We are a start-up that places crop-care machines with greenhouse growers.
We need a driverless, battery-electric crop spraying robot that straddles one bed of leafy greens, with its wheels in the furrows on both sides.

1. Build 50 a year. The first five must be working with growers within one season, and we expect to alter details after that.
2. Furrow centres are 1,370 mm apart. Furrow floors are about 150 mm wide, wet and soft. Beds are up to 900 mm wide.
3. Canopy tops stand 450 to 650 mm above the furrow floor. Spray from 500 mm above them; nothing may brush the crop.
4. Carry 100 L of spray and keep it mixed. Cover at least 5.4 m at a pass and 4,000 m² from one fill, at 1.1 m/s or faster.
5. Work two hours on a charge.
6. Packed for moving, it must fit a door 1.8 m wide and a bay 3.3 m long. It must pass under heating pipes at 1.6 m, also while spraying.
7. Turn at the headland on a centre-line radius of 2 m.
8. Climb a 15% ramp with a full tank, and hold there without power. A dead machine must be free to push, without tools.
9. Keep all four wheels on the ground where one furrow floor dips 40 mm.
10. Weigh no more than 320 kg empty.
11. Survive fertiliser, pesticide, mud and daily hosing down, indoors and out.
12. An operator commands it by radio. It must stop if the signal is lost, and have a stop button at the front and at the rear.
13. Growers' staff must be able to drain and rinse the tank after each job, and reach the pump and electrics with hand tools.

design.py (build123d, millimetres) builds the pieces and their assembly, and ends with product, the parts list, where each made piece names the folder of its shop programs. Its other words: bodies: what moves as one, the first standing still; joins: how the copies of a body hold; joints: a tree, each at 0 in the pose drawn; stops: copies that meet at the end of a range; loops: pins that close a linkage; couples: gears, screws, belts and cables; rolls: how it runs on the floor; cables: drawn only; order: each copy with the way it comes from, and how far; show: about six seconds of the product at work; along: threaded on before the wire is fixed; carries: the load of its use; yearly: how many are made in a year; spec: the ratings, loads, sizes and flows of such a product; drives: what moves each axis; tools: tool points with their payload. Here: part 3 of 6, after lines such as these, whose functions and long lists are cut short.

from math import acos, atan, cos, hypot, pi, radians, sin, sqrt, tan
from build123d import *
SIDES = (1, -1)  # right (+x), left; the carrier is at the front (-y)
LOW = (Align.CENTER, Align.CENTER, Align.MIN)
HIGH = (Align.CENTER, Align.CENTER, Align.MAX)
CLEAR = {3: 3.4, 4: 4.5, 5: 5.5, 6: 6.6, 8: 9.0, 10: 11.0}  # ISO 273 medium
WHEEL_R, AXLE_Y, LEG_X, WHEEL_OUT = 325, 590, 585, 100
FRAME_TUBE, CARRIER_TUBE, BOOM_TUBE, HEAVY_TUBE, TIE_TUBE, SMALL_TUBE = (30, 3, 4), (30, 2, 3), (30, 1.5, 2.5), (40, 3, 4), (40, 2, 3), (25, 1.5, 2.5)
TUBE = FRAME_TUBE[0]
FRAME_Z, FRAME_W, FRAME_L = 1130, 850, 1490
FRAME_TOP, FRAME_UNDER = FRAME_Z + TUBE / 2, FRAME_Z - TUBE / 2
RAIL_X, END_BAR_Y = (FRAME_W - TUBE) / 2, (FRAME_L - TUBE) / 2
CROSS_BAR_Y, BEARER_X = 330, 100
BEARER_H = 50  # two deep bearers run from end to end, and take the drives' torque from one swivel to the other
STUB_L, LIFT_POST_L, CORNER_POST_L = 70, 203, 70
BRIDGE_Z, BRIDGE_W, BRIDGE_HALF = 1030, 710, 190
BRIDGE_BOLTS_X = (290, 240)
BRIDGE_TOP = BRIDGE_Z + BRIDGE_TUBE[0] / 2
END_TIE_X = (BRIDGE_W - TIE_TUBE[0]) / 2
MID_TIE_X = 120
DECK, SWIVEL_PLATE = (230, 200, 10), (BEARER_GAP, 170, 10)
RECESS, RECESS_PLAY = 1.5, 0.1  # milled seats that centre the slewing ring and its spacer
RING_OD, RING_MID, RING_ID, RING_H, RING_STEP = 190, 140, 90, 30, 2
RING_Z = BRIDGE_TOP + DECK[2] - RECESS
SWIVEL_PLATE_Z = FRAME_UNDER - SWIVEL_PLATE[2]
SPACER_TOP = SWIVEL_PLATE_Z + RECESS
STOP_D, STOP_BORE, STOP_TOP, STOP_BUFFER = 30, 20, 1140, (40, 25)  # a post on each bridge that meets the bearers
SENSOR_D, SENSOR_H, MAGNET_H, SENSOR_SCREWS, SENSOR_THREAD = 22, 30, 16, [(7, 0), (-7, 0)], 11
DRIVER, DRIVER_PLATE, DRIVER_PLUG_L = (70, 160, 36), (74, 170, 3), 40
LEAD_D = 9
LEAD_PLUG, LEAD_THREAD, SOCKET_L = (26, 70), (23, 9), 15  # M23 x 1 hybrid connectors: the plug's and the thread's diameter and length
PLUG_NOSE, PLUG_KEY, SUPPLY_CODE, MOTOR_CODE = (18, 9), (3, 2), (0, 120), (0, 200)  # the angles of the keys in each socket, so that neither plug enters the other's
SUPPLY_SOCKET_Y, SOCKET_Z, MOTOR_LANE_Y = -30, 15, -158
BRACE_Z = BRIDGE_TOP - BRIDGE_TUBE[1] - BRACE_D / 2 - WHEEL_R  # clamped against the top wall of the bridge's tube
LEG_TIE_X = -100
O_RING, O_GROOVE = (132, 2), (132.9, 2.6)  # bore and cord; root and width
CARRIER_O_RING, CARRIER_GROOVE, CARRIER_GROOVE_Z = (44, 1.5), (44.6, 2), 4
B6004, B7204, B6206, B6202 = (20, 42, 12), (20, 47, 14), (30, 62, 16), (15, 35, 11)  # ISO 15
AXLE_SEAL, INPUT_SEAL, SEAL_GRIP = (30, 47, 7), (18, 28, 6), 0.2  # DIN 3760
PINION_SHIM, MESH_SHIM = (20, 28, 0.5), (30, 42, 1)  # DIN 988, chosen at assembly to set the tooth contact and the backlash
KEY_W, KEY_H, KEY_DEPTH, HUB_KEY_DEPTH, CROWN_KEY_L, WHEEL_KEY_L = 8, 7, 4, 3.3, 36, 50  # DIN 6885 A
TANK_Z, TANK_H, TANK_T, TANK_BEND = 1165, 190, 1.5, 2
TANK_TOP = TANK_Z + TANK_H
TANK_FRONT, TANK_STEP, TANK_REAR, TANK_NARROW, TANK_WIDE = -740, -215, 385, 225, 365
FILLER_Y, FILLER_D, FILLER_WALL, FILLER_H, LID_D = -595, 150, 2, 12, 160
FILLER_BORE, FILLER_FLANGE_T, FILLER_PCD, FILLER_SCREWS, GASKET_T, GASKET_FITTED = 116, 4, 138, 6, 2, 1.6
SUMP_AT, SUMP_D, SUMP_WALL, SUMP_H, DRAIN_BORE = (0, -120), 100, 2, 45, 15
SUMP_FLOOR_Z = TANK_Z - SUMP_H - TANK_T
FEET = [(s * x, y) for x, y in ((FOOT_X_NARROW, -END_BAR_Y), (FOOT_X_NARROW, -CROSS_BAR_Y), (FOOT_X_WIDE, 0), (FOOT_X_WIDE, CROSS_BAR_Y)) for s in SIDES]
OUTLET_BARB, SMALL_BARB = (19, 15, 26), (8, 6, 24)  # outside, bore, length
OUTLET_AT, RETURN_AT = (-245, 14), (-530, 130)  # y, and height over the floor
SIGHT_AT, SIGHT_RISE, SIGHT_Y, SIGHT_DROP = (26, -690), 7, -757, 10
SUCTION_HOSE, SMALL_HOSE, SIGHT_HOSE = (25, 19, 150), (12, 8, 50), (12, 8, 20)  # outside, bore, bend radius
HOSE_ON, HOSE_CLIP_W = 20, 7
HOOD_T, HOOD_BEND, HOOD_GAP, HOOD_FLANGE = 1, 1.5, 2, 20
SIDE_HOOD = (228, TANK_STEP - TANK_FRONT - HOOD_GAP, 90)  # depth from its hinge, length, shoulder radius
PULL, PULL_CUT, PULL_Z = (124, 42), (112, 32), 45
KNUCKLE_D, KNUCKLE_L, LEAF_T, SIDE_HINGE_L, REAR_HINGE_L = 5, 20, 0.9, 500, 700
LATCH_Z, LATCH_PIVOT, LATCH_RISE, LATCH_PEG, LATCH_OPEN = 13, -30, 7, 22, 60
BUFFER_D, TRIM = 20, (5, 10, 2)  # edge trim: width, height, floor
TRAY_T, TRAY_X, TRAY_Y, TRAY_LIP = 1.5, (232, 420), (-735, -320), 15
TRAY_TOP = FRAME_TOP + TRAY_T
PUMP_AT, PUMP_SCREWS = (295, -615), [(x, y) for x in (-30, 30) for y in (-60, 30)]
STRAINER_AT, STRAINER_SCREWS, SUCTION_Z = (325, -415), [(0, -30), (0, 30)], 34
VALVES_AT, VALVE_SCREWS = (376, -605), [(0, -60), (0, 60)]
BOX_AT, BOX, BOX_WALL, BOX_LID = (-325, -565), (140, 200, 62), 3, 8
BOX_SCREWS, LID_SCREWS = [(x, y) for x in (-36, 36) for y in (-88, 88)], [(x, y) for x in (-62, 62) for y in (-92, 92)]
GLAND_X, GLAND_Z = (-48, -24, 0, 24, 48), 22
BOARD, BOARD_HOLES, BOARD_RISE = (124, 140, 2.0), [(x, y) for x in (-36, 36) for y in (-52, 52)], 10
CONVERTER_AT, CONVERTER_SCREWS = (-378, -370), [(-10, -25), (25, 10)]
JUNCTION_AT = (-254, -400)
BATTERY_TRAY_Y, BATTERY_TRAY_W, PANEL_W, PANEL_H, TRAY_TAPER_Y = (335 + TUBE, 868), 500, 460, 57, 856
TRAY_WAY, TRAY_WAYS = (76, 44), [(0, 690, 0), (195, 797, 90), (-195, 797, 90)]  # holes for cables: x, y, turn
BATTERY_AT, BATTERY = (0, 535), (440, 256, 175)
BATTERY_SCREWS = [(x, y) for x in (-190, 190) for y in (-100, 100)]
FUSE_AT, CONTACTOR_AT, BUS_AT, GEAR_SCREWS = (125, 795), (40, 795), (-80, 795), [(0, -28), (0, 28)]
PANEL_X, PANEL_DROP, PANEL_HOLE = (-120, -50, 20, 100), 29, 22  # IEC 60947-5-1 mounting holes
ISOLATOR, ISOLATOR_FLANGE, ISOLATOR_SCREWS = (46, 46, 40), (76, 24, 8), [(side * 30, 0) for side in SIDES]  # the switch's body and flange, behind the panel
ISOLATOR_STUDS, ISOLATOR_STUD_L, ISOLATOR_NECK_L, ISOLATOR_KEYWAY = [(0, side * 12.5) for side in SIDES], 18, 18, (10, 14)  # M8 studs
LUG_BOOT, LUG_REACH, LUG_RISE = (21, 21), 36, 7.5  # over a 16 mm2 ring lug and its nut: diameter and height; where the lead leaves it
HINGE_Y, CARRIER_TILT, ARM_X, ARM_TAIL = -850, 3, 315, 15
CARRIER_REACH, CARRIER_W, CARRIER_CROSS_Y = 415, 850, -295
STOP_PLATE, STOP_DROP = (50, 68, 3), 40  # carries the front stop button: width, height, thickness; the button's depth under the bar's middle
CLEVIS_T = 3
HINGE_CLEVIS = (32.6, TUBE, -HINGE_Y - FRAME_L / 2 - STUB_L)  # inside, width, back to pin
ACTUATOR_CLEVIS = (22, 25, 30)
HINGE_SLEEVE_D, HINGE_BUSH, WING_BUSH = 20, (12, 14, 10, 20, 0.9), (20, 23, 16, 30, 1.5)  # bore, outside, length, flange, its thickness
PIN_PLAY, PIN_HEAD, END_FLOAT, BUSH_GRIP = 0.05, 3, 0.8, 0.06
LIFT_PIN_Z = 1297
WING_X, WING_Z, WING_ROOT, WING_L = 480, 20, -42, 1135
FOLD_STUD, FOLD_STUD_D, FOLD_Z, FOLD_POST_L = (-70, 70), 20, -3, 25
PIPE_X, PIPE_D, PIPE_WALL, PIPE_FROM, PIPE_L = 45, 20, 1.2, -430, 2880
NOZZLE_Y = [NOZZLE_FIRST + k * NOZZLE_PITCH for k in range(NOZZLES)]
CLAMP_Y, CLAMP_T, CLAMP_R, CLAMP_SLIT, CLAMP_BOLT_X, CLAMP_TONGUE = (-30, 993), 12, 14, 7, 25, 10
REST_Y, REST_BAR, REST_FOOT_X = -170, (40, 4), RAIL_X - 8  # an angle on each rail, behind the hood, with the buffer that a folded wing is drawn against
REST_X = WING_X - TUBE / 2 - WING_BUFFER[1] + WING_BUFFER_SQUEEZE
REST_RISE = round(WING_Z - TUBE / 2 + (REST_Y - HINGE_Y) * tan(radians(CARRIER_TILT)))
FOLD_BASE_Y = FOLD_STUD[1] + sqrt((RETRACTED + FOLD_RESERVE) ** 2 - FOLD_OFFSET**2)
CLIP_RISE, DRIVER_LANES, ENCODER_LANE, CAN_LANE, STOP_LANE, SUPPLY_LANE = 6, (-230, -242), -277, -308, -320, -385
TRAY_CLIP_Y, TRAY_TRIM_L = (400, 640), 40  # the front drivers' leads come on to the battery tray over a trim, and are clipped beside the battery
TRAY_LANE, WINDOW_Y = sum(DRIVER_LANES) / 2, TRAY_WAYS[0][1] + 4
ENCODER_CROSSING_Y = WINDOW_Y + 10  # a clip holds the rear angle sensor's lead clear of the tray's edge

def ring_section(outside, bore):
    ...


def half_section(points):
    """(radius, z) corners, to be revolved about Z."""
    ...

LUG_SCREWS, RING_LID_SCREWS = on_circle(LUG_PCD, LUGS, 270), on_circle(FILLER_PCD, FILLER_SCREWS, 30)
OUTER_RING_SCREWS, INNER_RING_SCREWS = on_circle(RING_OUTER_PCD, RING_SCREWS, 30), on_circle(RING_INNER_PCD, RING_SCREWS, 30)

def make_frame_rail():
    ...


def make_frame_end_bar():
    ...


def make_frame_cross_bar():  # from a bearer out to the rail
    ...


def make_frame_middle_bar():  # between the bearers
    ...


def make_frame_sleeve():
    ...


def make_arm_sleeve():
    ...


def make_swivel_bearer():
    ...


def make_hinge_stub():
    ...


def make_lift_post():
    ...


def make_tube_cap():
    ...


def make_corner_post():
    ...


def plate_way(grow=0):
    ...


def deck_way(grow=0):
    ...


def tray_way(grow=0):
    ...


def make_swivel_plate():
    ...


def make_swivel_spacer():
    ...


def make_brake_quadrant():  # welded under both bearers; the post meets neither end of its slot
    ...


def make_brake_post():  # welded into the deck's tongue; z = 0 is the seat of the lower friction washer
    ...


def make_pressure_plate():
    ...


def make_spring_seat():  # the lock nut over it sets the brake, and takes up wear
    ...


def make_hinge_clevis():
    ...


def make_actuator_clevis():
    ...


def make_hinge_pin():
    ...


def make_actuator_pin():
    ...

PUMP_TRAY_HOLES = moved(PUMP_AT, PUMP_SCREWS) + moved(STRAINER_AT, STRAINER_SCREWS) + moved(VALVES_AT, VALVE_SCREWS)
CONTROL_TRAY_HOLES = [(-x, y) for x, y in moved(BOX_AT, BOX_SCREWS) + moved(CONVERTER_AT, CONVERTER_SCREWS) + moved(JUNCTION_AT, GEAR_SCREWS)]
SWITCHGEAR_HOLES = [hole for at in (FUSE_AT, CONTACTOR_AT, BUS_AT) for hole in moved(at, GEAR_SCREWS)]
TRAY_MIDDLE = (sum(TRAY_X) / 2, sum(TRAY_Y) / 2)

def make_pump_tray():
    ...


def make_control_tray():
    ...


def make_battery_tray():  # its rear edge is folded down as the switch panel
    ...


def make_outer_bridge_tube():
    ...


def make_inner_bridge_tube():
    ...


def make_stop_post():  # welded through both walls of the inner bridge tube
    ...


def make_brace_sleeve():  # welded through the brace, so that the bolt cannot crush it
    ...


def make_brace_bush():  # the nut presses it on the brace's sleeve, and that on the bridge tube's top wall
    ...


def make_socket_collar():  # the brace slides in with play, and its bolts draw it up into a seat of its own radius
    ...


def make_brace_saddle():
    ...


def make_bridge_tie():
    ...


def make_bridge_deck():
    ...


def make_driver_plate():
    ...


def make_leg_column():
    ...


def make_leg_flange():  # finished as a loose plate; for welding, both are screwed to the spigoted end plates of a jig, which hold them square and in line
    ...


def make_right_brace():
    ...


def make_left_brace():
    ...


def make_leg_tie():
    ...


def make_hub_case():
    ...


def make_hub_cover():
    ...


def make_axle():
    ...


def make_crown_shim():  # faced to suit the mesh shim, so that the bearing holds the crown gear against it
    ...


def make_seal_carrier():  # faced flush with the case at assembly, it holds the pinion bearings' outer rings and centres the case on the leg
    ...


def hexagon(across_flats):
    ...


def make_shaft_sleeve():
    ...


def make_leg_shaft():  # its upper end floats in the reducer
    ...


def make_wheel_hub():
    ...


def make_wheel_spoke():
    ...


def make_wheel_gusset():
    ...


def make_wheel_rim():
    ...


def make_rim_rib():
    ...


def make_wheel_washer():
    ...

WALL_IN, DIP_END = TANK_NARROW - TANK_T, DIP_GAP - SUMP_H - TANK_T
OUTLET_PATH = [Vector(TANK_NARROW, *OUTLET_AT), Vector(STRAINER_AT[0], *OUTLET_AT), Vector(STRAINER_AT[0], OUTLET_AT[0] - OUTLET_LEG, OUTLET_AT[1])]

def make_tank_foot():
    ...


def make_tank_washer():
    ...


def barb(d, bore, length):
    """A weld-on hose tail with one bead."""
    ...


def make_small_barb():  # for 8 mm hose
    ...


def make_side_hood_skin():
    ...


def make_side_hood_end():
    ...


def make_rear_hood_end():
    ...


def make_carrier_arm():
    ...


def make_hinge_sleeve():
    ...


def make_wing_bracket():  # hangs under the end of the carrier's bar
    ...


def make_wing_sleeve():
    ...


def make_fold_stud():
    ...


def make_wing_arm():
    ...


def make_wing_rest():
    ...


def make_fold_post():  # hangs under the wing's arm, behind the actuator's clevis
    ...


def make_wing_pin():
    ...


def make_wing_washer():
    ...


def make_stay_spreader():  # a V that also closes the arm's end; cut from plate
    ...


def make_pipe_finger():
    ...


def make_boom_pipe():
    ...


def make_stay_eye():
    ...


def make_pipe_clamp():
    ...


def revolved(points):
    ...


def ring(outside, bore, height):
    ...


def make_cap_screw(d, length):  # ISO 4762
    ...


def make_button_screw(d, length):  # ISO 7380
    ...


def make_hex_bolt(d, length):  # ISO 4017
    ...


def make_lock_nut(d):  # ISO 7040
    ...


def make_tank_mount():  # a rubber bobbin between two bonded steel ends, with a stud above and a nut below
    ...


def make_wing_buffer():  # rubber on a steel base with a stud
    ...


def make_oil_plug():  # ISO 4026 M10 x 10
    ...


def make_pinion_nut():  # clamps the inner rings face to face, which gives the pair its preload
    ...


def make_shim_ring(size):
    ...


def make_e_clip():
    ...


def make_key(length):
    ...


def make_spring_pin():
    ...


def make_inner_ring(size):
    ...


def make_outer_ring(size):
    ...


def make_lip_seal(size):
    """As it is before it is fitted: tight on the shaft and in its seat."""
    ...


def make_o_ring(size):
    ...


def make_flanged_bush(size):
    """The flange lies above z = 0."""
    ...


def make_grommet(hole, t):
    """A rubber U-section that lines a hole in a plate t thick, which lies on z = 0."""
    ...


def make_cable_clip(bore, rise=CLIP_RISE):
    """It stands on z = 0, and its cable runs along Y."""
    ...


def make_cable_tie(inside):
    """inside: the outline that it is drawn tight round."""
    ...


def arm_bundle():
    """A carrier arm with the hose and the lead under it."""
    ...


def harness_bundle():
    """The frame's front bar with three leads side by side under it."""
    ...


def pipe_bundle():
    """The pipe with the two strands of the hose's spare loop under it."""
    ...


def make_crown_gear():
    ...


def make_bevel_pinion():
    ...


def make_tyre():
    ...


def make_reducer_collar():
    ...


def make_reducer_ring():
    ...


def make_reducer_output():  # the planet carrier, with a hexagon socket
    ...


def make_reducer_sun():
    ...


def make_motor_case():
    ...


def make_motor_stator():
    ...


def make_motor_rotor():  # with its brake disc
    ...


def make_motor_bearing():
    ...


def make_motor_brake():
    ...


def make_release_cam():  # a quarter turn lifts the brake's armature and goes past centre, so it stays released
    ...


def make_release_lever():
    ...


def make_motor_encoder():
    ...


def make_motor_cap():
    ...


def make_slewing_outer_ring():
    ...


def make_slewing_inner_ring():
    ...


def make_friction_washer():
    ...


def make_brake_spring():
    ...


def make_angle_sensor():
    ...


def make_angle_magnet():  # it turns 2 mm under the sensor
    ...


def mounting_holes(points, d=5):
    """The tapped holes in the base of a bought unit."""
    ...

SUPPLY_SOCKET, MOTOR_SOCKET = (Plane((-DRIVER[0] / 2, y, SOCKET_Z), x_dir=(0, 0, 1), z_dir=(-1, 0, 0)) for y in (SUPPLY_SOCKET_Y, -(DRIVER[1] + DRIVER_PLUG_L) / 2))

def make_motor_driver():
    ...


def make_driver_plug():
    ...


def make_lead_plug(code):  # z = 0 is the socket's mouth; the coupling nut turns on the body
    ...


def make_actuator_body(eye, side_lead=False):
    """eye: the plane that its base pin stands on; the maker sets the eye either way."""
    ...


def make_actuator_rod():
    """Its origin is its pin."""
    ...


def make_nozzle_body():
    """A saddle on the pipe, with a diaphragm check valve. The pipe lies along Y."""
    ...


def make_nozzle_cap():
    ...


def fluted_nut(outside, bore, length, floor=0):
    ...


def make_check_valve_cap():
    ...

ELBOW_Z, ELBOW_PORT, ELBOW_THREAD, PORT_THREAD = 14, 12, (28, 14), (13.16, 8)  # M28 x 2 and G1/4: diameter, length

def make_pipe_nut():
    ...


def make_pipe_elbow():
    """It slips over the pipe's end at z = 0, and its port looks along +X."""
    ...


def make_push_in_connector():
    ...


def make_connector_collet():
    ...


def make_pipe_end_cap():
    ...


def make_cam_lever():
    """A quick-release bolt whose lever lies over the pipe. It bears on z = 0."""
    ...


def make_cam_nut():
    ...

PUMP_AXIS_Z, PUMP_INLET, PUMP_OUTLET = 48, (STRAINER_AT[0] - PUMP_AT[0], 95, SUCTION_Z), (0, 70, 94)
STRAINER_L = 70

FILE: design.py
def make_suction_strainer():
    with BuildPart() as strainer:
        Box(30, 76, 20, align=LOW)
        with Locations((0, 0, SUCTION_Z)):
            Cylinder(18, STRAINER_L, rotation=(90, 0, 0))
            Cylinder(28, 50, align=LOW)
            with Locations((0, 0, 50)):
                add(fluted_nut(64, 40, 14, 6))
                Box(8, 44, 26, align=LOW)
        for side in SIDES:
            with Locations(Plane((0, side * STRAINER_L / 2, SUCTION_Z), z_dir=(0, side, 0))):
                add(barb(*OUTLET_BARB))
        with Locations((0, 0, SUCTION_Z)):
            Cylinder(OUTLET_BARB[1] / 2, STRAINER_L, rotation=(90, 0, 0), mode=Mode.SUBTRACT)
        add(mounting_holes(STRAINER_SCREWS), mode=Mode.SUBTRACT)
    return strainer.part


VALVE_BLOCK, VALVE_OUTLET_X, VALVE_OUTLET_Z, VALVE_OUTLET_L = (46, 170, 60), (-12, 12), 8.5, 24
VALVE_INLET_Y, VALVE_RETURN_Y = -8, RETURN_AT[0] - VALVES_AT[1]


def make_valve_block():  # two solenoid valves, the relief regulator and the pressure sensor
    width, length, height = VALVE_BLOCK
    with BuildPart() as block:
        Box(*VALVE_BLOCK, align=LOW)
        with Locations((0, 0, height)):
            with Locations((0, -69), (0, -37)):
                Box(32, 30, 42, align=LOW)
            with Locations((0, 32)):
                Cylinder(11, 40, align=LOW)
            with Locations((0, VALVE_INLET_Y), (0, VALVE_RETURN_Y)):
                add(barb(*SMALL_BARB))
                Cylinder(SMALL_BARB[1] / 2, 20, align=HIGH, mode=Mode.SUBTRACT)
        with Locations(Plane.YZ.offset(width / 2)), Locations((50, 35)):
            Cylinder(18, 28, align=LOW)
        with Locations(*[Plane((x, -length / 2, VALVE_OUTLET_Z), z_dir=(0, -1, 0)) for x in VALVE_OUTLET_X]):
            Cylinder(8, VALVE_OUTLET_L, align=LOW)
            Cylinder(SMALL_HOSE[1] / 2, 2 * VALVE_OUTLET_L, mode=Mode.SUBTRACT)
        add(mounting_holes(VALVE_SCREWS), mode=Mode.SUBTRACT)
    return block.part


def make_sight_elbow():
    with BuildPart() as elbow:
        Box(12, 12, 16, align=HIGH)
        with Locations(Plane((0, -6, -SIGHT_DROP), z_dir=(0, -1, 0))):
            add(barb(*SMALL_BARB))
            Cylinder(SMALL_BARB[1] / 2, 8, align=HIGH, mode=Mode.SUBTRACT)
        Cylinder(SMALL_BARB[1] / 2, 12, align=HIGH, mode=Mode.SUBTRACT)
    return elbow.part


def make_hose(size, corners):
    outside, bore, radius = size
    with BuildPart() as hose:
        with BuildLine() as path:
            FilletPolyline(*corners, radius=radius) if len(corners) > 2 else Line(*corners)
        sweep(Plane(corners[0], z_dir=corners[1] - corners[0]) * ring_section(outside, bore), path.line)
    return hose.part


def make_hose_clip(size):
    bore, band = size[0] / 2 - 0.2, 0.5
    with BuildPart() as clip:
        with BuildSketch():
            for grow, mode in ((band, Mode.ADD), (0, Mode.SUBTRACT)):
                Circle(bore + grow, mode=mode)
                Rectangle(bore + 2.5 + grow, 2 + 2 * grow, align=(Align.MIN, Align.CENTER), mode=mode)
        extrude(amount=HOSE_CLIP_W / 2, both=True)
    return clip.part


# ---------------------------------------------------------------- bought: fittings of the tank and the hoods


LID_RING_T, LID_SCREW_SINK, LID_THREAD, DRAIN_THREAD = 6, 2.2, (108, 3, -4), (20.96, 14)  # the lid's diameter, pitch and lower end; G1/2 and its length
BASKET_RIM_R, BASKET_LEDGE_R = 51.5, 48  # the rim passes the crests of the ring's thread, 104.75 across


def make_lid_ring():
    spigot, mouth = FILLER_BORE / 2 - 0.5, LID_THREAD[0] / 2
    with BuildPart() as lid_ring:
        revolve(half_section([(spigot, -8), (spigot, 0), (LID_D / 2, 0), (LID_D / 2, 4), (LID_D / 2 - 2, LID_RING_T), (mouth, LID_RING_T), (mouth, -6), (BASKET_LEDGE_R, -6), (BASKET_LEDGE_R, -8)]), Axis.Z)
        with Locations((0, 0, LID_RING_T)), Locations(*RING_LID_SCREWS):
            CounterBoreHole(CLEAR[4] / 2, 4.2, LID_SCREW_SINK)
    return lid_ring.part


def make_lid_gasket():
    with BuildPart() as gasket:
        extrude(ring_section(FILLER_D, FILLER_BORE), GASKET_T / 2, both=True)
        with Locations(*RING_LID_SCREWS):
            Hole(CLEAR[4] / 2)
    return gasket.part

def make_drain_socket():
    with BuildPart() as socket:
        Cylinder(14, DRAIN_THREAD[1] + 3, align=HIGH)
        Hole(DRAIN_BORE / 2)
        with Locations((0, 0, -3)):
            Cylinder(DRAIN_THREAD[0] / 2, DRAIN_THREAD[1], align=HIGH, mode=Mode.SUBTRACT)
    return socket.part


def make_drain_cock():
    with BuildPart() as cock:
        Cylinder(DRAIN_THREAD[0] / 2, DRAIN_THREAD[1] - 3, align=LOW)
        extrude(hexagon(25), -32)
        with Locations((0, 0, -16)):
            Box(22, 8, 20, align=(Align.MIN, Align.CENTER, Align.CENTER))
        with Locations((0, 0, -10)):
            Cylinder(5, 30, align=LOW, mode=Mode.SUBTRACT)
        with Locations((0, 0, -22)):
            Cylinder(5, 10, align=HIGH, mode=Mode.SUBTRACT)
        with Locations(Plane((0, 0, -32), z_dir=(0, 0, -1))):
            add(barb(*OUTLET_BARB))
    return cock.part


def make_tank_lid():
    with BuildPart() as lid:
        with BuildSketch(Plane.XZ):
            with BuildLine():
                Polyline((0, 19), (0, 15), (42, 8), (42, LID_THREAD[2]), (LID_THREAD[0] / 2, LID_THREAD[2]), (LID_THREAD[0] / 2, LID_RING_T), (59, LID_RING_T), (59, 9))
                ThreePointArc((59, 9), (32, 16), (0, 19))
            make_face()
        revolve(axis=Axis.Z)
        with BuildSketch(Plane.XZ):
            with BuildLine():
                Polyline((-46, 11), (0, 16), (46, 11))
                ThreePointArc((46, 11), (0, 23), (-46, 11))
            make_face()
        extrude(amount=7, both=True)
    return lid.part


def make_filler_basket():
    with BuildPart() as basket:
        revolve(half_section([(BASKET_RIM_R, -6), (BASKET_RIM_R, -4.2), (BASKET_LEDGE_R - 2, -4.2), (42, -128), (0, -128), (0, -130), (43.5, -130), (BASKET_LEDGE_R - 0.5, -6)]), Axis.Z)
        with Locations((0, 0, -129)), PolarLocations(25, 6):
            Cylinder(9, 4, mode=Mode.SUBTRACT)
    return basket.part


def hinge_leaf(length, side):
    """Half of a piano hinge along Y; the leaf on the -x side carries the pin."""
    r, count = KNUCKLE_D / 2, round(length / KNUCKLE_L)
    places = [(0, (k + 0.5) * KNUCKLE_L - length / 2, 0) for k in range(side > 0, count, 2)]
    x = side * (HOOD_GAP - LEAF_T) / 2
    with BuildPart() as leaf:
        with Locations((x, 0, -r - 0.2)):
            Box(LEAF_T, length, HOOD_FLANGE - 1, align=HIGH)
        with Locations(*places):
            Cylinder(r, KNUCKLE_L - 0.4, rotation=(90, 0, 0))
            with Locations((x, 0, 0)):
                Box(LEAF_T, KNUCKLE_L - 0.4, KNUCKLE_D, align=HIGH)
        Cylinder(1 + 0.05 * (side > 0), length, rotation=(90, 0, 0), mode=Mode.ADD if side < 0 else Mode.SUBTRACT)
    return leaf.part


def make_latch_base():
    """Latches lie along X across the hood's seam, and stand out along Z."""
    with BuildPart() as base:
        with Locations((LATCH_PIVOT + 2, 0, 0)):
            Box(44, 20, 1.5, align=LOW)
        with Locations((LATCH_PIVOT, 0, 0)):
            with GridLocations(0, 17, 1, 2):
                Box(12, 2, LATCH_RISE + 4, align=LOW)
            with Locations((0, 0, LATCH_RISE)):
                Cylinder(1.2, 17, rotation=(90, 0, 0))
    return base.part


def make_latch_hasp():
    heel = (LATCH_RISE - 1.5 - 2.5 * cos(radians(LATCH_OPEN))) / sin(radians(LATCH_OPEN))
    with BuildPart() as hasp:
        with Locations((LATCH_PIVOT - heel, 0, LATCH_RISE)):
            Box(heel + LATCH_PEG - LATCH_PIVOT + 9, 14.6, 5, align=(Align.MIN, Align.CENTER, Align.CENTER))
        with Locations((LATCH_PEG - 12, 0, LATCH_RISE)):
            Box(32, 8, 5, mode=Mode.SUBTRACT)
        with Locations((LATCH_PIVOT, 0, LATCH_RISE)):
            Cylinder(1.25, 17, rotation=(90, 0, 0), mode=Mode.SUBTRACT)
    return hasp.part


def make_latch_keeper():
    with BuildPart() as keeper:
        with Locations((LATCH_PEG, 0, 0)):
            Box(18, 20, LATCH_RISE - 2.5, align=LOW)
            Cylinder(3.6, LATCH_RISE + 4, align=LOW)
    return keeper.part


def make_hood_pull():
    """Its flange lies on z = 0."""
    with BuildPart() as pull:
        with BuildSketch():
            RectangleRounded(*PULL, 4)
        extrude(amount=3)
        with BuildSketch():
            RectangleRounded(*PULL_CUT, 2)
        extrude(amount=-16)
        with Locations((0, 0, -HOOD_T - 0.05)), GridLocations(60, PULL_CUT[1], 2, 2):
            Box(10, 1, 2, align=HIGH)
        with BuildSketch(Plane.XY.offset(3)):
            RectangleRounded(PULL_CUT[0] - 4, PULL_CUT[1] - 4, 2)
        extrude(amount=-17, mode=Mode.SUBTRACT)
    return pull.part


def edge_trim(t, length):
    """It grips a sheet t thick, whose edge lies along Y."""
    width, height, floor = TRIM
    with BuildPart() as trim:
        with BuildSketch(Plane.XZ):
            with Locations((0, height / 2 - floor)):
                RectangleRounded(width, height, 1.5)
            Rectangle(t - 0.2, height, align=(Align.CENTER, Align.MIN), mode=Mode.SUBTRACT)
        extrude(amount=length / 2, both=True)
    return trim.part


def make_edge_trim():  # on the edge by which the rear hood is lifted
    return edge_trim(HOOD_T, REAR_HINGE_L)


def make_tray_trim():  # on the battery tray's front edge, under the drivers' leads
    return edge_trim(TRAY_T, TRAY_TRIM_L)


def make_post_plug():
    """Its head lies on z = 0, and its shank is tight in the tube."""
    size, wall, corner = SMALL_TUBE
    with BuildPart() as plug:
        with BuildSketch():
            RectangleRounded(size, size, corner)
        extrude(amount=4)
        fillet(plug.edges().group_by(Axis.Z)[-1], 2)
        with BuildSketch():
            RectangleRounded(size - 2 * wall + BUSH_GRIP, size - 2 * wall + BUSH_GRIP, corner - wall)
            Rectangle(size - 4 * wall, size - 4 * wall, mode=Mode.SUBTRACT)
        extrude(amount=-12)
    return plug.part


def make_hood_buffer():
    return revolved([(0, 0), (BUFFER_D / 2, 0), (0.42 * BUFFER_D, FRAME_TOP - TANK_Z), (0, FRAME_TOP - TANK_Z)])


# ---------------------------------------------------------------- bought: electrics

BATTERY_PORTS = [(170, 70), (-170, 70), (-40, 125), (40, 110)]  # plus, minus, CAN, charge: x, z on its rear face


def make_battery():
    with BuildPart() as battery:
        Box(*BATTERY, align=LOW)
        fillet(battery.edges().filter_by(Axis.Z), 8)
        with Locations(*[Plane((x, BATTERY[1] / 2, z), z_dir=(0, 1, 0)) for x, z in BATTERY_PORTS]):
            Cylinder(11, 12, align=LOW)
        add(mounting_holes(BATTERY_SCREWS, 8), mode=Mode.SUBTRACT)
    return battery.part


def switchgear(width, height, studs):
    """A block with terminals or keyed sockets on its top."""
    with BuildPart() as unit:
        Box(width, 72, 14, align=LOW)
        Box(width, 56, height, align=LOW)
        with Locations((0, 0, height)), Locations(*studs):
            Cylinder(5, 8, align=LOW)
        add(mounting_holes(GEAR_SCREWS), mode=Mode.SUBTRACT)
    return unit.part


FUSE = (36, 30, [(0, -18), (0, 18)])
JUNCTION = (24, 26, [(0, -18), (0, 0), (0, 18)])  # front button, controller, rear button
CONTACTOR = (56, 60, [(16, 0), (-16, 0), (0, 18)])
BUS = (120, 24, [(x, y) for y in (-16, 16) for x in (-50, -30, -10, 10, 30, 50)])


def make_fuse_holder():
    return switchgear(*FUSE)


def make_contactor():
    return switchgear(*CONTACTOR)


def make_bus_block():
    return switchgear(*BUS)


def make_stop_junction():
    return switchgear(*JUNCTION)


def make_terminal_boot():
    """It grips a stud and the lead on it."""
    return revolved([(4.5, 0), (8, 0), (8, 10), (6, 18), (4.5, 18)])


CONVERTER = (74, 74, 32)


def make_converter():
    with BuildPart() as converter:
        Box(*CONVERTER, align=LOW)
        with Locations((0, 0, CONVERTER[2])), GridLocations(8, 0, 8, 1):
            Box(4, CONVERTER[1], 8, align=HIGH, mode=Mode.SUBTRACT)
        add(mounting_holes(CONVERTER_SCREWS), mode=Mode.SUBTRACT)
    return converter.part


GLAND_PLANES = [Plane((x, end * BOX[1] / 2, GLAND_Z), z_dir=(0, end, 0)) for end in (-1, 1) for x in GLAND_X]


def make_control_box():
    width, length, height = BOX
    with BuildPart() as box:
        with BuildSketch():
            RectangleRounded(width, length, 6)
        extrude(amount=height)
        offset(amount=-BOX_WALL, openings=box.faces().sort_by(Axis.Z)[-1])
        for points, d, top in ((LID_SCREWS, 11.5, height), (BOX_SCREWS, 12, 14), (BOARD_HOLES, 7, BOARD_RISE)):
            with Locations(*points):
                Cylinder(d / 2, top, align=LOW)
        for points, d, top, depth in ((LID_SCREWS, 4, height, 10), (BOARD_HOLES, 3, BOARD_RISE, 7)):
            with Locations((0, 0, top)), Locations(*points):
                Cylinder(d / 2, depth, align=HIGH, mode=Mode.SUBTRACT)
        with Locations(*GLAND_PLANES):
            Cylinder(6.1, BOX_WALL, align=HIGH, mode=Mode.SUBTRACT)
        add(mounting_holes(BOX_SCREWS), mode=Mode.SUBTRACT)
    return box.part


def make_control_box_lid():
    with BuildPart() as lid:
        with BuildSketch():
            RectangleRounded(*BOX[:2], 6)
        extrude(amount=BOX_LID)
        offset(amount=-BOX_WALL, openings=lid.faces().sort_by(Axis.Z)[0])
        with Locations(*LID_SCREWS):
            Cylinder(5.75, BOX_LID, align=LOW)
            Hole(CLEAR[4] / 2)
    return lid.part


def make_cable_gland():  # M12 x 1.5
    with BuildPart() as gland:
        extrude(hexagon(15), 3)
        Cylinder(7.5, 19, align=LOW)
        Cylinder(6, 8, align=HIGH)
        Hole(3.5)
    return gland.part


def make_gland_nut():  # M12 x 1.5
    with BuildPart() as nut:
        extrude(hexagon(15), 4.5)
        Hole(6)
    return nut.part


BARREL_L = 36


def panel_device(head):
    """A 22 mm barrel behind the panel, and in front of it the (radius, z) outline of the head."""
    return revolved([(0, -BARREL_L), (PANEL_HOLE / 2, -BARREL_L), (PANEL_HOLE / 2, 0), *head])


def make_stop_button():
    return panel_device([(15, 0), (15, 8), (10, 10), (10, 18), (20, 20), (20, 27), (14, 32), (0, 33)])


def make_isolator():
    """Its flange lies against the back of the panel, at z = 0."""
    with BuildPart() as isolator:
        with BuildSketch():
            RectangleRounded(*ISOLATOR[:2], 8)
        extrude(amount=-ISOLATOR[2])
        with BuildSketch():
            SlotOverall(*ISOLATOR_FLANGE[:2])
            with Locations(*ISOLATOR_SCREWS):
                Circle(2.5, mode=Mode.SUBTRACT)
        extrude(amount=-ISOLATOR_FLANGE[2])
        Cylinder(PANEL_HOLE / 2, ISOLATOR_NECK_L, align=LOW)
        extrude(Plane.XY.offset(ISOLATOR_NECK_L) * hexagon(ISOLATOR_KEYWAY[0]), -ISOLATOR_KEYWAY[1], mode=Mode.SUBTRACT)
        with Locations((0, 0, -ISOLATOR[2])), Locations(*ISOLATOR_STUDS):
            Cylinder(4, ISOLATOR_STUD_L, align=HIGH)
    return isolator.part


def make_isolator_knob():
    with BuildPart() as knob:
        Cone(20, 16, 8, align=LOW)
        Box(44, 10, 22, align=LOW)
        extrude(hexagon(ISOLATOR_KEYWAY[0] + BUSH_GRIP), 1 - ISOLATOR_KEYWAY[1])
    return knob.part


RING_LUG, LUG_BARREL = (16, 8.4, 2), (8.5, 13, 14)  # DIN 46235, 16 mm2 for M8: palm, hole, thickness; the barrel's diameter, start and length


def make_ring_lug():
    """Its lead leaves along +X."""
    d, start, length = LUG_BARREL
    with BuildPart() as lug:
        extrude(ring_section(*RING_LUG[:2]), RING_LUG[2])
        with BuildSketch(Plane.XZ):
            Polygon((6, 0), (start - 3, 0), (start + 1, LUG_RISE - 3), (start + 1, LUG_RISE + 2), (start - 4, RING_LUG[2]), (6, RING_LUG[2]), align=None)
        extrude(amount=3.5, both=True)
        with Locations(Plane.YZ.offset(start)), Locations((0, LUG_RISE)):
            Cylinder(d / 2, length, align=LOW)
    return lug.part


def make_lug_boot():
    """It is pushed over the stud's end, and hides the lug and its nut."""
    d, height = LUG_BOOT
    with BuildPart() as boot:
        for wall, mode in ((0, Mode.ADD), (2, Mode.SUBTRACT)):
            Cylinder(d / 2 - wall, height - 4 * wall, align=LOW, mode=mode)
            Box(LUG_REACH - 2 * wall, 14 - 2 * wall, 2 * LUG_RISE - wall, align=(Align.MIN, Align.CENTER, Align.MIN), mode=mode)
        with Locations((LUG_REACH, 0, 0)):
            Box(LUG_REACH - LUG_BARREL[1] - 2, 14, 2, align=(Align.MAX, Align.CENTER, Align.MIN))
        with Locations(Plane.YZ.offset(LUG_REACH)), Locations((0, LUG_RISE)):
            Cylinder(LEAD_D / 2, 5, align=HIGH, mode=Mode.SUBTRACT)
        Cylinder(3.8, ISOLATOR_STUD_L + 1, align=LOW, mode=Mode.SUBTRACT)
    return boot.part


def make_charge_socket():
    return panel_device([(17, 0), (17, 16), (15, 18), (0, 18)])


def make_radio_receiver():
    return panel_device([(22, 0), (22, 14), (7, 20), (5, 80), (0, 82)])


def make_panel_nut():
    with BuildPart() as nut:
        extrude(hexagon(27), 6)
        Hole(PANEL_HOLE / 2)
    return nut.part


# ---------------------------------------------------------------- where things stand


def frame_at(origin, x_dir, z_dir):
    return Location(Plane(origin, x_dir=x_dir, z_dir=z_dir))


def facing(side):
    return Rot(0, 0, 0 if side > 0 else 180)


def point(place, x=0, y=0, z=0):
    return (place * Pos(x, y, z)).position


def way(place, x=0, y=0, z=0):
    return point(place, x, y, z) - place.position


FLIP = Rot(180, 0, 0)
ENDS = (-1, 1)  # front, rear
CORNERS = [(side, end) for end in ENDS for side in SIDES]
BRIDGES = [Pos(0, end * AXLE_Y) * facing(end) for end in ENDS]
LEGS = [Pos(side * LEG_X, end * AXLE_Y, WHEEL_R) * facing(side) for side, end in CORNERS]
BOXES = [leg * Location(Plane.YZ) for leg in LEGS]
AXLES = [box * Rot(0, 0, turned) for box, turned in zip(BOXES, (-18, 0, -18, 180))]
WHEELS = [axle * Pos(0, 0, WHEEL_OUT) for axle in AXLES]
DRIVERS = [Pos(side * END_TIE_X, end * AXLE_Y, BRIDGE_TOP + DRIVER_PLATE[2]) * facing(side) for side, end in CORNERS]  # the sockets of each look inboard
SUPPLY_PLUGS, MOTOR_PLUGS = ([at * Location(socket.offset(SOCKET_L)) for at in DRIVERS] for socket in (SUPPLY_SOCKET, MOTOR_SOCKET))
SOCKETS = [Pos(0, end * AXLE_Y + hand * BRIDGE_HALF) * facing(side) for side, end in CORNERS for hand in SIDES]
BRACE_BOLTS = [socket * Pos(x, 0, BRIDGE_TOP) for socket in SOCKETS for x in BRIDGE_BOLTS_X]

SIDE_HOODS = [Pos(side * (TANK_NARROW + HOOD_GAP), TANK_FRONT + SIDE_HOOD[1] / 2, TANK_Z) * facing(side) for side in SIDES]
REAR_HOOD_AT = Pos(0, TANK_REAR + HOOD_GAP, TANK_Z) * Rot(0, 0, 90)
HOOD_HINGES = [hood * Pos(-HOOD_GAP / 2, 0, TANK_H + KNUCKLE_D / 2) for hood in (*SIDE_HOODS, REAR_HOOD_AT)]
LATCHES = [frame_at((side * (TANK_NARROW + HOOD_GAP / 2), TANK_FRONT, TANK_Z + LATCH_Z), (side, 0, 0), (0, -1, 0)) for side in SIDES]
LATCHES += [frame_at((side * TANK_WIDE, TANK_REAR + HOOD_GAP / 2, TANK_Z + LATCH_Z), (0, 1, 0), (side, 0, 0)) for side in SIDES]
BUFFERS = [(side * RAIL_X, TANK_STEP - HOOD_GAP) for side in SIDES] + [(side * TANK_WIDE, END_BAR_Y) for side in SIDES]
RESTS = [Pos(0, REST_Y, FRAME_TOP) * facing(side) for side in SIDES]
WING_BUFFERS = [rest * frame_at((REST_X, 0, REST_RISE), (0, 1, 0), (1, 0, 0)) for rest in RESTS]
FILLER = Pos(0, FILLER_Y, TANK_TOP + FILLER_H + FILLER_FLANGE_T + GASKET_FITTED)
TANK_INSIDE, SUMP = Pos(0, 0, TANK_Z + TANK_T), Pos(*SUMP_AT, SUMP_FLOOR_Z)
TANK_BARBS = [TANK_INSIDE * frame_at(OUTLET_PATH[-1], (1, 0, 0), (0, -1, 0)), TANK_INSIDE * frame_at((WALL_IN, *RETURN_AT), (0, 1, 0), (1, 0, 0))]
NECK_BARB = frame_at((0, FILLER_Y - FILLER_D / 2, TANK_TOP + SIGHT_RISE), (1, 0, 0), (0, -1, 0))

PUMP, STRAINER, VALVES, CONTROL, CONVERTER_PLACE, BATTERY_PLACE, FUSE_PLACE, CONTACTOR_PLACE, BUS_PLACE = (
    Pos(*at, TRAY_TOP) for at in (PUMP_AT, STRAINER_AT, VALVES_AT, BOX_AT, CONVERTER_AT, BATTERY_AT, FUSE_AT, CONTACTOR_AT, BUS_AT))
JUNCTION_PLACE = Pos(*JUNCTION_AT, TRAY_TOP)
TRAY_SCREWS = PUMP_TRAY_HOLES + [(-x, y) for x, y in CONTROL_TRAY_HOLES] + SWITCHGEAR_HOLES


def hose_end(place, root, outward, barb_size):
    """Where a hose begins on a barb."""
    return point(place, *root) + Vector(outward) * (barb_size[2] - HOSE_ON)


TANK_OUTLET, TANK_RETURN = (hose_end(at, (0, 0, 0), way(at, z=1), size) for at, size in zip(TANK_BARBS, (OUTLET_BARB, SMALL_BARB)))
STRAINER_IN, STRAINER_OUT = (hose_end(STRAINER, (0, side * STRAINER_L / 2, SUCTION_Z), (0, side, 0), OUTLET_BARB) for side in SIDES)
PUMP_IN, PUMP_OUT = hose_end(PUMP, PUMP_INLET, (0, 1, 0), OUTLET_BARB), hose_end(PUMP, PUMP_OUTLET, (0, 0, 1), SMALL_BARB)
VALVES_IN, VALVES_RETURN = (hose_end(VALVES, (0, y, VALVE_BLOCK[2]), (0, 0, 1), SMALL_BARB) for y in (VALVE_INLET_Y, VALVE_RETURN_Y))
ARCH_Z = PUMP_OUT.Z + HOSE_ON + SMALL_HOSE[2] + 2
SIGHT_TOP, SIGHT_FOOT = hose_end(NECK_BARB, (0, 0, 0), (0, -1, 0), SMALL_BARB), hose_end(Pos(*SIGHT_AT, TANK_Z), (0, -6, -SIGHT_DROP), (0, -1, 0), SMALL_BARB)
HOSES = {
    "Suction hose": (SUCTION_HOSE, [TANK_OUTLET, STRAINER_IN]),
    "Pump inlet hose": (SUCTION_HOSE, [STRAINER_OUT, PUMP_IN]),
    "Pressure hose": (SMALL_HOSE, [PUMP_OUT, Vector(PUMP_OUT.X, PUMP_OUT.Y, ARCH_Z), Vector(VALVES_IN.X, VALVES_IN.Y, ARCH_Z), VALVES_IN]),
    "Return hose": (SMALL_HOSE, [VALVES_RETURN, Vector(VALVES_RETURN.X, VALVES_RETURN.Y, TANK_RETURN.Z), TANK_RETURN]),
    "Sight tube": (SIGHT_HOSE, [SIGHT_TOP, SIGHT_TOP + (0, -28, 0), Vector(SIGHT_FOOT.X, SIGHT_Y, SIGHT_TOP.Z), Vector(SIGHT_FOOT.X, SIGHT_Y, SIGHT_FOOT.Z), SIGHT_FOOT]),
}
HOSE_CLIPS = [frame_at(end + (corner - end).normalized() * HOSE_CLIP_W, (1, 0, 0) if abs((corner - end).X) < 1 else (0, -1, 0), corner - end)
              for _, corners in HOSES.values() for end, corner in (corners[:2], corners[:-3:-1])]
PANEL = [frame_at((x, BATTERY_TRAY_Y[1], FRAME_TOP - PANEL_DROP), (1, 0, 0), (0, 1, 0)) for x in PANEL_X]
ISOLATOR_PLACE = PANEL[3] * Pos(0, 0, -TRAY_T)
ISOLATOR_LUGS = [ISOLATOR_PLACE * Pos(*xy, -ISOLATOR[2]) * FLIP for xy in ISOLATOR_STUDS]  # lower, upper
BOOTS = [at * Pos(*unit[2][k], unit[1]) for at, unit, studs in ((FUSE_PLACE, FUSE, (0, 1)), (CONTACTOR_PLACE, CONTACTOR, (0, 1)), (BUS_PLACE, BUS, (10, 11))) for k in studs]

CARRIER = Pos(0, HINGE_Y, FRAME_Z) * Rot(CARRIER_TILT, 0, 0)
FRONT_STOP_AT = CARRIER * frame_at((0, -CARRIER_REACH - TUBE / 2 - STOP_PLATE[2], -STOP_DROP), (1, 0, 0), (0, -1, 0))
PIVOTS = [CARRIER * Pos(side * WING_X, -CARRIER_REACH) for side in SIDES]
WINGS = [(side, pivot * Pos(0, 0, WING_Z)) for side, pivot in zip(SIDES, PIVOTS)]
PIPES = [wing * Pos(side * PIPE_X, 0) for side, wing in WINGS]
NOZZLE_PLACES = [pipe * Pos(0, y) * facing(side) for side, pipe in zip(SIDES, PIPES) for y in NOZZLE_Y]
CLAMPS = [wing * Pos(0, y) * facing(side) for side, wing in WINGS for y in CLAMP_Y]
ELBOWS = [pipe * frame_at((0, PIPE_FROM, 0), (side, 0, 0), (0, -1, 0)) for side, pipe in zip(SIDES, PIPES)]
CONNECTORS = [elbow * frame_at((ELBOW_PORT + 2, 0, ELBOW_Z), (0, 1, 0), (1, 0, 0)) for elbow in ELBOWS]
STUDS = [pivot * Pos(side * FOLD_STUD[0], FOLD_STUD[1]) for side, pivot in zip(SIDES, PIVOTS)]
HINGE_CLEVISES = [frame_at((side * ARM_X, -FRAME_L / 2 - STUB_L, FRAME_Z), (-side, 0, 0), (0, -1, 0)) for side in SIDES]
CLEVISES = [frame_at((0, -FRAME_L / 2 - TUBE, LIFT_PIN_Z), (-1, 0, 0), (0, -1, 0)), CARRIER * frame_at((0, CARRIER_CROSS_Y + TUBE / 2, 0), (-1, 0, 0), (0, 1, 0))]
CLEVISES += [wing * frame_at((-side * TUBE / 2, FOLD_BASE_Y, FOLD_Z - WING_Z), (0, 0, -1), (-side, 0, 0)) for side, wing in WINGS]
HINGE_PINS = [fork * Pos(-HINGE_CLEVIS[0] / 2 - CLEVIS_T, 0, HINGE_CLEVIS[2]) * Rot(0, 90, 0) for fork in HINGE_CLEVISES]
ACTUATOR_PINS = [fork * Pos(-ACTUATOR_CLEVIS[0] / 2 - CLEVIS_T, 0, ACTUATOR_CLEVIS[2]) * Rot(0, 90, 0) for fork in CLEVISES]
EYES = [point(fork, z=ACTUATOR_CLEVIS[2]) for fork in CLEVISES]
STROKES = [(EYES[0], EYES[1], Vector(-1, 0, 0))] + [(eye, point(stud, z=FOLD_Z), way(CARRIER, z=1)) for eye, stud in zip(EYES[2:], STUDS)]  # base, tip, along the pins
ACTUATORS = [frame_at(base, tip - base, pin) for base, tip, pin in STROKES]  # lift, right fold, left fold
SPANS = [(tip - base).length for base, tip, _ in STROKES]

TUBE_ENDS = [Pos(side * FRAME_W / 2, end * END_BAR_Y, FRAME_Z) * Rot(0, side * 90, 0) for side, end in CORNERS] + [Pos(0, -END_BAR_Y - TUBE, FRAME_UNDER + LIFT_POST_L)]
TUBE_ENDS += [CARRIER * Pos(side * CARRIER_W / 2, -CARRIER_REACH) * Rot(0, side * 90, 0) for side in SIDES] + [wing * Pos(0, WING_ROOT) * Rot(90, 0, 0) for _, wing in WINGS]

SLOT_X, CLIP_BARS_Y = 13, (0, CROSS_BAR_Y)  # where the drivers' cables enter the swivels, and the cross bars that carry clips
HALF_BRIDGES = [Pos(0, end * AXLE_Y) * facing(side) for side, end in CORNERS]
MID_TIE_CLIPS = [at * frame_at((MID_TIE_X, SUPPLY_SOCKET_Y, BRIDGE_Z - TIE_TUBE[0] / 2), (0, 1, 0), (0, 0, -1)) for at in HALF_BRIDGES]
LEG_TIE_CLIPS = [at * frame_at((LEG_X + LEG_TIE_X, -55, WHEEL_R + BRACE_Z + SMALL_TUBE[0] / 2), (0, 1, 0), (0, 0, 1)) for at in HALF_BRIDGES]
END_TIE_CLIPS = [at * frame_at((END_TIE_X, MOTOR_LANE_Y, BRIDGE_TOP), (0, 1, 0), (0, 0, 1)) for at in HALF_BRIDGES]
FRAME_CLIPS = [Pos(x, y, FRAME_TOP) for y in CLIP_BARS_Y for x in (*DRIVER_LANES, SUPPLY_LANE)] + [Pos(side * SLOT_X, -CROSS_BAR_Y, FRAME_TOP) for side in SIDES]
SMALL_CLIPS = [Pos(x, y, FRAME_TOP) for y in CLIP_BARS_Y for x in (ENCODER_LANE, CAN_LANE, STOP_LANE)]
VALVE_LEAD_CLIPS = [frame_at((side * BEARER_X, 40 - CROSS_BAR_Y, FRAME_TOP - BEARER_H), (0, 1, 0), (0, 0, -1)) for side in SIDES]
HARNESS_TIE_X, STUB_CLIP_Y, ENCODER_CLIP_X = (-150, -50, 50, 150), -772, (-165, -75)  # the front harness: ties round the end bar, clips on the hinge stubs and on the bar
FRONT_CLIPS = [Pos(side * ARM_X, STUB_CLIP_Y, FRAME_TOP) * Rot(0, 0, 90) for side in SIDES] + [Pos(-ARM_X, STUB_CLIP_Y - 20, FRAME_TOP) * Rot(0, 0, 90)]
FRONT_CLIPS += [Pos(x, -END_BAR_Y, FRAME_TOP) * Rot(0, 0, 90) for x in ENCODER_CLIP_X]
STOP_LEAD_CLIPS = [CONTROL * frame_at((BOX[0] / 2, 0, 47.5), (0, 0, 1), (1, 0, 0)), Pos(-ARM_X, STUB_CLIP_Y - 34, FRAME_TOP) * Rot(0, 0, 90)]  # on the control box and the left hinge stub
STOP_LEAD_CLIPS += [CARRIER * frame_at((TUBE / 2 - ARM_X, -340, 5), (0, 0, 1), (1, 0, 0)), CARRIER * frame_at((-150, TUBE / 2 - CARRIER_REACH, 5), (0, 0, 1), (0, 1, 0))]  # on the carrier's left arm and its bar
HOSE_HOLDER, HOSE_HOLDER_RISE = frame_at((ARM_X, -800, FRAME_UNDER), (0, 1, 0), (0, 0, -1)), 7.5  # keeps the left wing's hose above the swinging drivers
TRAY_GROMMETS = [Pos(x, y, FRAME_TOP) * Rot(0, 0, turn) for x, y, turn in TRAY_WAYS]
TRAY_CLIPS, TRAY_ENCODER_CLIP = [Pos(x, y, TRAY_TOP) for y in TRAY_CLIP_Y for x in DRIVER_LANES], Pos(TRAY_LANE, ENCODER_CROSSING_Y, TRAY_TOP) * Rot(0, 0, 90)
TRAY_TRIM = frame_at(((TRAY_TRIM_L - BATTERY_TRAY_W) / 2, BATTERY_TRAY_Y[0], FRAME_TOP + TRAY_T / 2), (0, 0, 1), (0, 1, 0))

if __name__ == "__main__":
    rail, end_bar, cross_bar, bearer, hinge_stub, corner_post = make_frame_rail(), make_frame_end_bar(), make_frame_cross_bar(), make_swivel_bearer(), make_hinge_stub(), make_corner_post()
    swivel_plate, swivel_spacer, stop_post, stop_buffer = make_swivel_plate(), make_swivel_spacer(), make_stop_post(), ring(STOP_BUFFER[0], STOP_D - 0.2, STOP_BUFFER[1])
    middle_bar, brace_sleeve, boot, mount, tank_washer = make_frame_middle_bar(), make_brace_sleeve(), make_terminal_boot(), make_tank_mount(), make_tank_washer()
    hinge_clevis, actuator_clevis, hinge_pin, actuator_pin, e_clip = make_hinge_clevis(), make_actuator_clevis(), make_hinge_pin(), make_actuator_pin(), make_e_clip()
    outer_tube, inner_tube, brace_bush = make_outer_bridge_tube(), make_inner_bridge_tube(), make_brace_bush()
    bridge_tie, deck, driver_plate, driver, driver_plug = make_bridge_tie(), make_bridge_deck(), make_driver_plate(), make_motor_driver(), make_driver_plug()
    slewing_outer, slewing_inner, sensor, magnet = make_slewing_outer_ring(), make_slewing_inner_ring(), make_angle_sensor(), make_angle_magnet()
    plate_grommet, deck_grommet, tray_grommet = make_grommet(plate_way, SWIVEL_PLATE[2] - RECESS), make_grommet(deck_way, DECK[2] - RECESS), make_grommet(tray_way, TRAY_T)
    cable_clip, small_cable_clip, arm_tie, loop_tie = make_cable_clip(9), make_cable_clip(6), make_cable_tie(arm_bundle()), make_cable_tie(pipe_bundle())
    column, flange, right_brace, left_brace, leg_tie = make_leg_column(), make_leg_flange(), make_right_brace(), make_left_brace(), make_leg_tie()
    case, cover, axle, shim, seal_carrier, sleeve, leg_shaft = make_hub_case(), make_hub_cover(), make_axle(), make_crown_shim(), make_seal_carrier(), make_shaft_sleeve(), make_leg_shaft()

    crown, pinion, crown_key, wheel_key, oil_plug = make_crown_gear(), make_bevel_pinion(), make_key(CROWN_KEY_L), make_key(WHEEL_KEY_L), make_oil_plug()
    inner, outer = ({size: make(size) for size in (B6004, B7204, B6206)} for make in (make_inner_ring, make_outer_ring))
    axle_seal, input_seal, o_ring, carrier_o_ring = make_lip_seal(AXLE_SEAL), make_lip_seal(INPUT_SEAL), make_o_ring(O_RING), make_o_ring(CARRIER_O_RING)
    pinion_nut, pinion_shim, mesh_shim = make_pinion_nut(), make_shim_ring(PINION_SHIM), make_shim_ring(MESH_SHIM)
    hub, spoke, gusset, rim, tyre, wheel_washer = make_wheel_hub(), make_wheel_spoke(), make_wheel_gusset(), make_wheel_rim(), make_tyre(), make_wheel_washer()
    collar, ring_gear, reducer_output, sun = make_reducer_collar(), make_reducer_ring(), make_reducer_output(), make_reducer_sun()
    motor_case, stator, rotor, motor_bearing, brake, encoder, motor_cap = make_motor_case(), make_motor_stator(), make_motor_rotor(), make_motor_bearing(), make_motor_brake(), make_motor_encoder(), make_motor_cap()
    foot, small_barb, buffer = make_tank_foot(), make_small_barb(), make_hood_buffer()
    side_skin, side_end, rear_end, pull = make_side_hood_skin(), make_side_hood_end(), make_rear_hood_end(), make_hood_pull()
    side_leaf, side_flap, latch_base, latch_hasp, latch_keeper = hinge_leaf(SIDE_HINGE_L, -1), hinge_leaf(SIDE_HINGE_L, 1), make_latch_base(), make_latch_hasp(), make_latch_keeper()
    carrier_arm, hinge_sleeve, hinge_bush, bracket, wing_sleeve, wing_bush, stud = make_carrier_arm(), make_hinge_sleeve(), make_flanged_bush(HINGE_BUSH), make_wing_bracket(), make_wing_sleeve(), make_flanged_bush(WING_BUSH), make_fold_stud()
    wing_arm, wing_pin, wing_washer, spreader, finger, pipe, stay_eye, clamp = make_wing_arm(), make_wing_pin(), make_wing_washer(), make_stay_spreader(), make_pipe_finger(), make_boom_pipe(), make_stay_eye(), make_pipe_clamp()
    nozzle, nozzle_cap, valve_cap, cam_lever, cam_nut = make_nozzle_body(), make_nozzle_cap(), make_check_valve_cap(), make_cam_lever(), make_cam_nut()
    elbow, pipe_nut, connector, collet, end_cap = make_pipe_elbow(), make_pipe_nut(), make_push_in_connector(), make_connector_collet(), make_pipe_end_cap()
    hoses, suction_clip, small_clip, spring_pin = {name: make_hose(*hose) for name, hose in HOSES.items()}, make_hose_clip(SUCTION_HOSE), make_hose_clip(SMALL_HOSE), make_spring_pin()
    fold_actuator, rod, gland, stop_button, panel_nut, lock_nut = make_actuator_body(Plane.XZ), make_actuator_rod(), make_cable_gland(), make_stop_button(), make_panel_nut(), make_lock_nut(10)
    m3x6, m4x16, m5x12, m5x50, m6x20, m6x40 = (make_cap_screw(*size) for size in ((3, 6), (4, 16), (5, 12), (5, 50), (6, 20), (6, 40)))
    m8x12, m8x20, m8x45 = (make_cap_screw(8, length) for length in (12, 20, 45))
    cap_screw, wing_screw, wheel_screw, brace_bolt = make_button_screw(4, 10), make_button_screw(8, 16), make_button_screw(10, 25), make_hex_bolt(10, 60)
    frame_sleeve, arm_sleeve, fold_post, gland_nut, box_nut = make_frame_sleeve(), make_arm_sleeve(), make_fold_post(), make_gland_nut(), make_lock_nut(5)
    tube_cap, post_plug, rim_rib = make_tube_cap(), make_post_plug(), make_rim_rib()
    socket_collar, saddle, wing_rest, wing_buffer, m8_nut = make_socket_collar(), make_brace_saddle(), make_wing_rest(), make_wing_buffer(), make_lock_nut(8)
    quadrant, brake_post, lining, pressure_plate, brake_spring, spring_seat = make_brake_quadrant(), make_brake_post(), make_friction_washer(), make_pressure_plate(), make_brake_spring(), make_spring_seat()
    release_cam, release_lever, lever_screw = make_release_cam(), make_release_lever(), make_button_screw(4, 25)
    supply_plug, motor_plug, harness_tie, ring_lug, lug_boot = make_lead_plug(SUPPLY_CODE), make_lead_plug(MOTOR_CODE), make_cable_tie(harness_bundle()), make_ring_lug(), make_lug_boot()
    upright, rearward = Location(Plane.XZ), Rot(-90, 0, 0)

    assembly = Compound(children=[
        *[Pos(side * RAIL_X, 0, FRAME_Z) * rail for side in SIDES],  # Frame rail
        *[Pos(0, end * END_BAR_Y, FRAME_Z) * end_bar for end in ENDS],  # Frame end bar
        *[Pos(0, k * CROSS_BAR_Y, FRAME_Z) * facing(side) * cross_bar for k in (-1, 0, 1) for side in SIDES],  # Frame cross bar
        *[Pos(0, k * CROSS_BAR_Y, FRAME_Z) * middle_bar for k in (-1, 0, 1)],  # Frame middle bar
        *[Pos(*xy, FRAME_Z) * frame_sleeve for xy in FEET],  # Frame sleeve
        *[Pos(side * BEARER_X, 0, FRAME_TOP - BEARER_H / 2) * bearer for side in SIDES],  # Swivel bearer
        *[Pos(side * ARM_X, -FRAME_L / 2, FRAME_Z) * hinge_stub for side in SIDES],  # Hinge stub
        Pos(0, -END_BAR_Y - TUBE, FRAME_UNDER) * make_lift_post(),  # Lift post-1
        *[Pos(side * RAIL_X, END_BAR_Y, FRAME_TOP) * corner_post for side in SIDES],  # Corner post
        *[Pos(side * RAIL_X, END_BAR_Y, FRAME_TOP + CORNER_POST_L) * post_plug for side in SIDES],  # Post plug
        *[at * tube_cap for at in TUBE_ENDS],  # Tube cap
        *[at * wing_rest for at in RESTS],  # Wing rest
        *[at * wing_buffer for at in WING_BUFFERS],  # Wing buffer
        *[at * Pos(0, 0, -REST_BAR[1]) * FLIP * m8_nut for at in WING_BUFFERS],  # Buffer nut
        *[at * Pos(0, 0, SWIVEL_PLATE_Z) * swivel_plate for at in BRIDGES],  # Swivel plate
        *[at * Pos(0, 0, SPACER_TOP) * plate_grommet for at in BRIDGES],  # Plate grommet
        *[at * hinge_clevis for at in HINGE_CLEVISES],  # Hinge clevis
        *[at * actuator_clevis for at in CLEVISES],  # Actuator clevis
        Pos(*TRAY_MIDDLE, FRAME_TOP) * make_pump_tray(),  # Pump tray-1
        Pos(-TRAY_MIDDLE[0], TRAY_MIDDLE[1], FRAME_TOP) * make_control_tray(),  # Control tray-1
        Pos(0, 0, FRAME_TOP) * make_battery_tray(),  # Battery tray-1
        *[at * tray_grommet for at in TRAY_GROMMETS],  # Tray grommet
        TRAY_TRIM * make_tray_trim(),  # Tray edge trim-1
        *[at * cable_clip for at in MID_TIE_CLIPS + LEG_TIE_CLIPS + FRAME_CLIPS + END_TIE_CLIPS + TRAY_CLIPS],  # Cable clip
        *[at * small_cable_clip for at in SMALL_CLIPS + VALVE_LEAD_CLIPS + FRONT_CLIPS + [TRAY_ENCODER_CLIP] + STOP_LEAD_CLIPS],  # Small cable clip
        *[Pos(x, -END_BAR_Y, FRAME_Z) * Rot(0, 0, 90) * harness_tie for x in HARNESS_TIE_X],  # Harness tie
        HOSE_HOLDER * make_cable_clip(SMALL_HOSE[0], HOSE_HOLDER_RISE),  # Hose holder-1
        *[at * Pos(0, 0, RING_Z + RING_H) * swivel_spacer for at in BRIDGES],  # Swivel spacer
        *[at * Pos(0, 0, RING_Z) * slewing_inner for at in BRIDGES],  # Slewing inner ring
        *[at * Pos(0, 0, RING_Z) * slewing_outer for at in BRIDGES],  # Slewing outer ring
        *[at * Pos(*xy, FRAME_UNDER) * m8x45 for at in BRIDGES for xy in INNER_RING_SCREWS],  # Inner ring screw
        *[at * Pos(*xy, BRIDGE_TOP) * FLIP * m8x20 for at in BRIDGES for xy in OUTER_RING_SCREWS],  # Outer ring screw with thread lock
        *[at * Pos(0, 0, SPACER_TOP) * sensor for at in BRIDGES],  # Steering angle encoder
        *[at * Pos(*xy, FRAME_UNDER) * m4x16 for at in BRIDGES for xy in SENSOR_SCREWS],  # Encoder screw with thread lock
        *[at * Pos(0, 0, RING_Z) * magnet for at in BRIDGES],  # Encoder magnet
        *[at * Pos(*xy, BRIDGE_TOP) * FLIP * m4x16 for at in BRIDGES for xy in SENSOR_SCREWS],  # Magnet screw with thread lock
        *[at * Pos(0, BRIDGE_HALF, BRIDGE_Z) * outer_tube for at in BRIDGES],  # Outer bridge tube
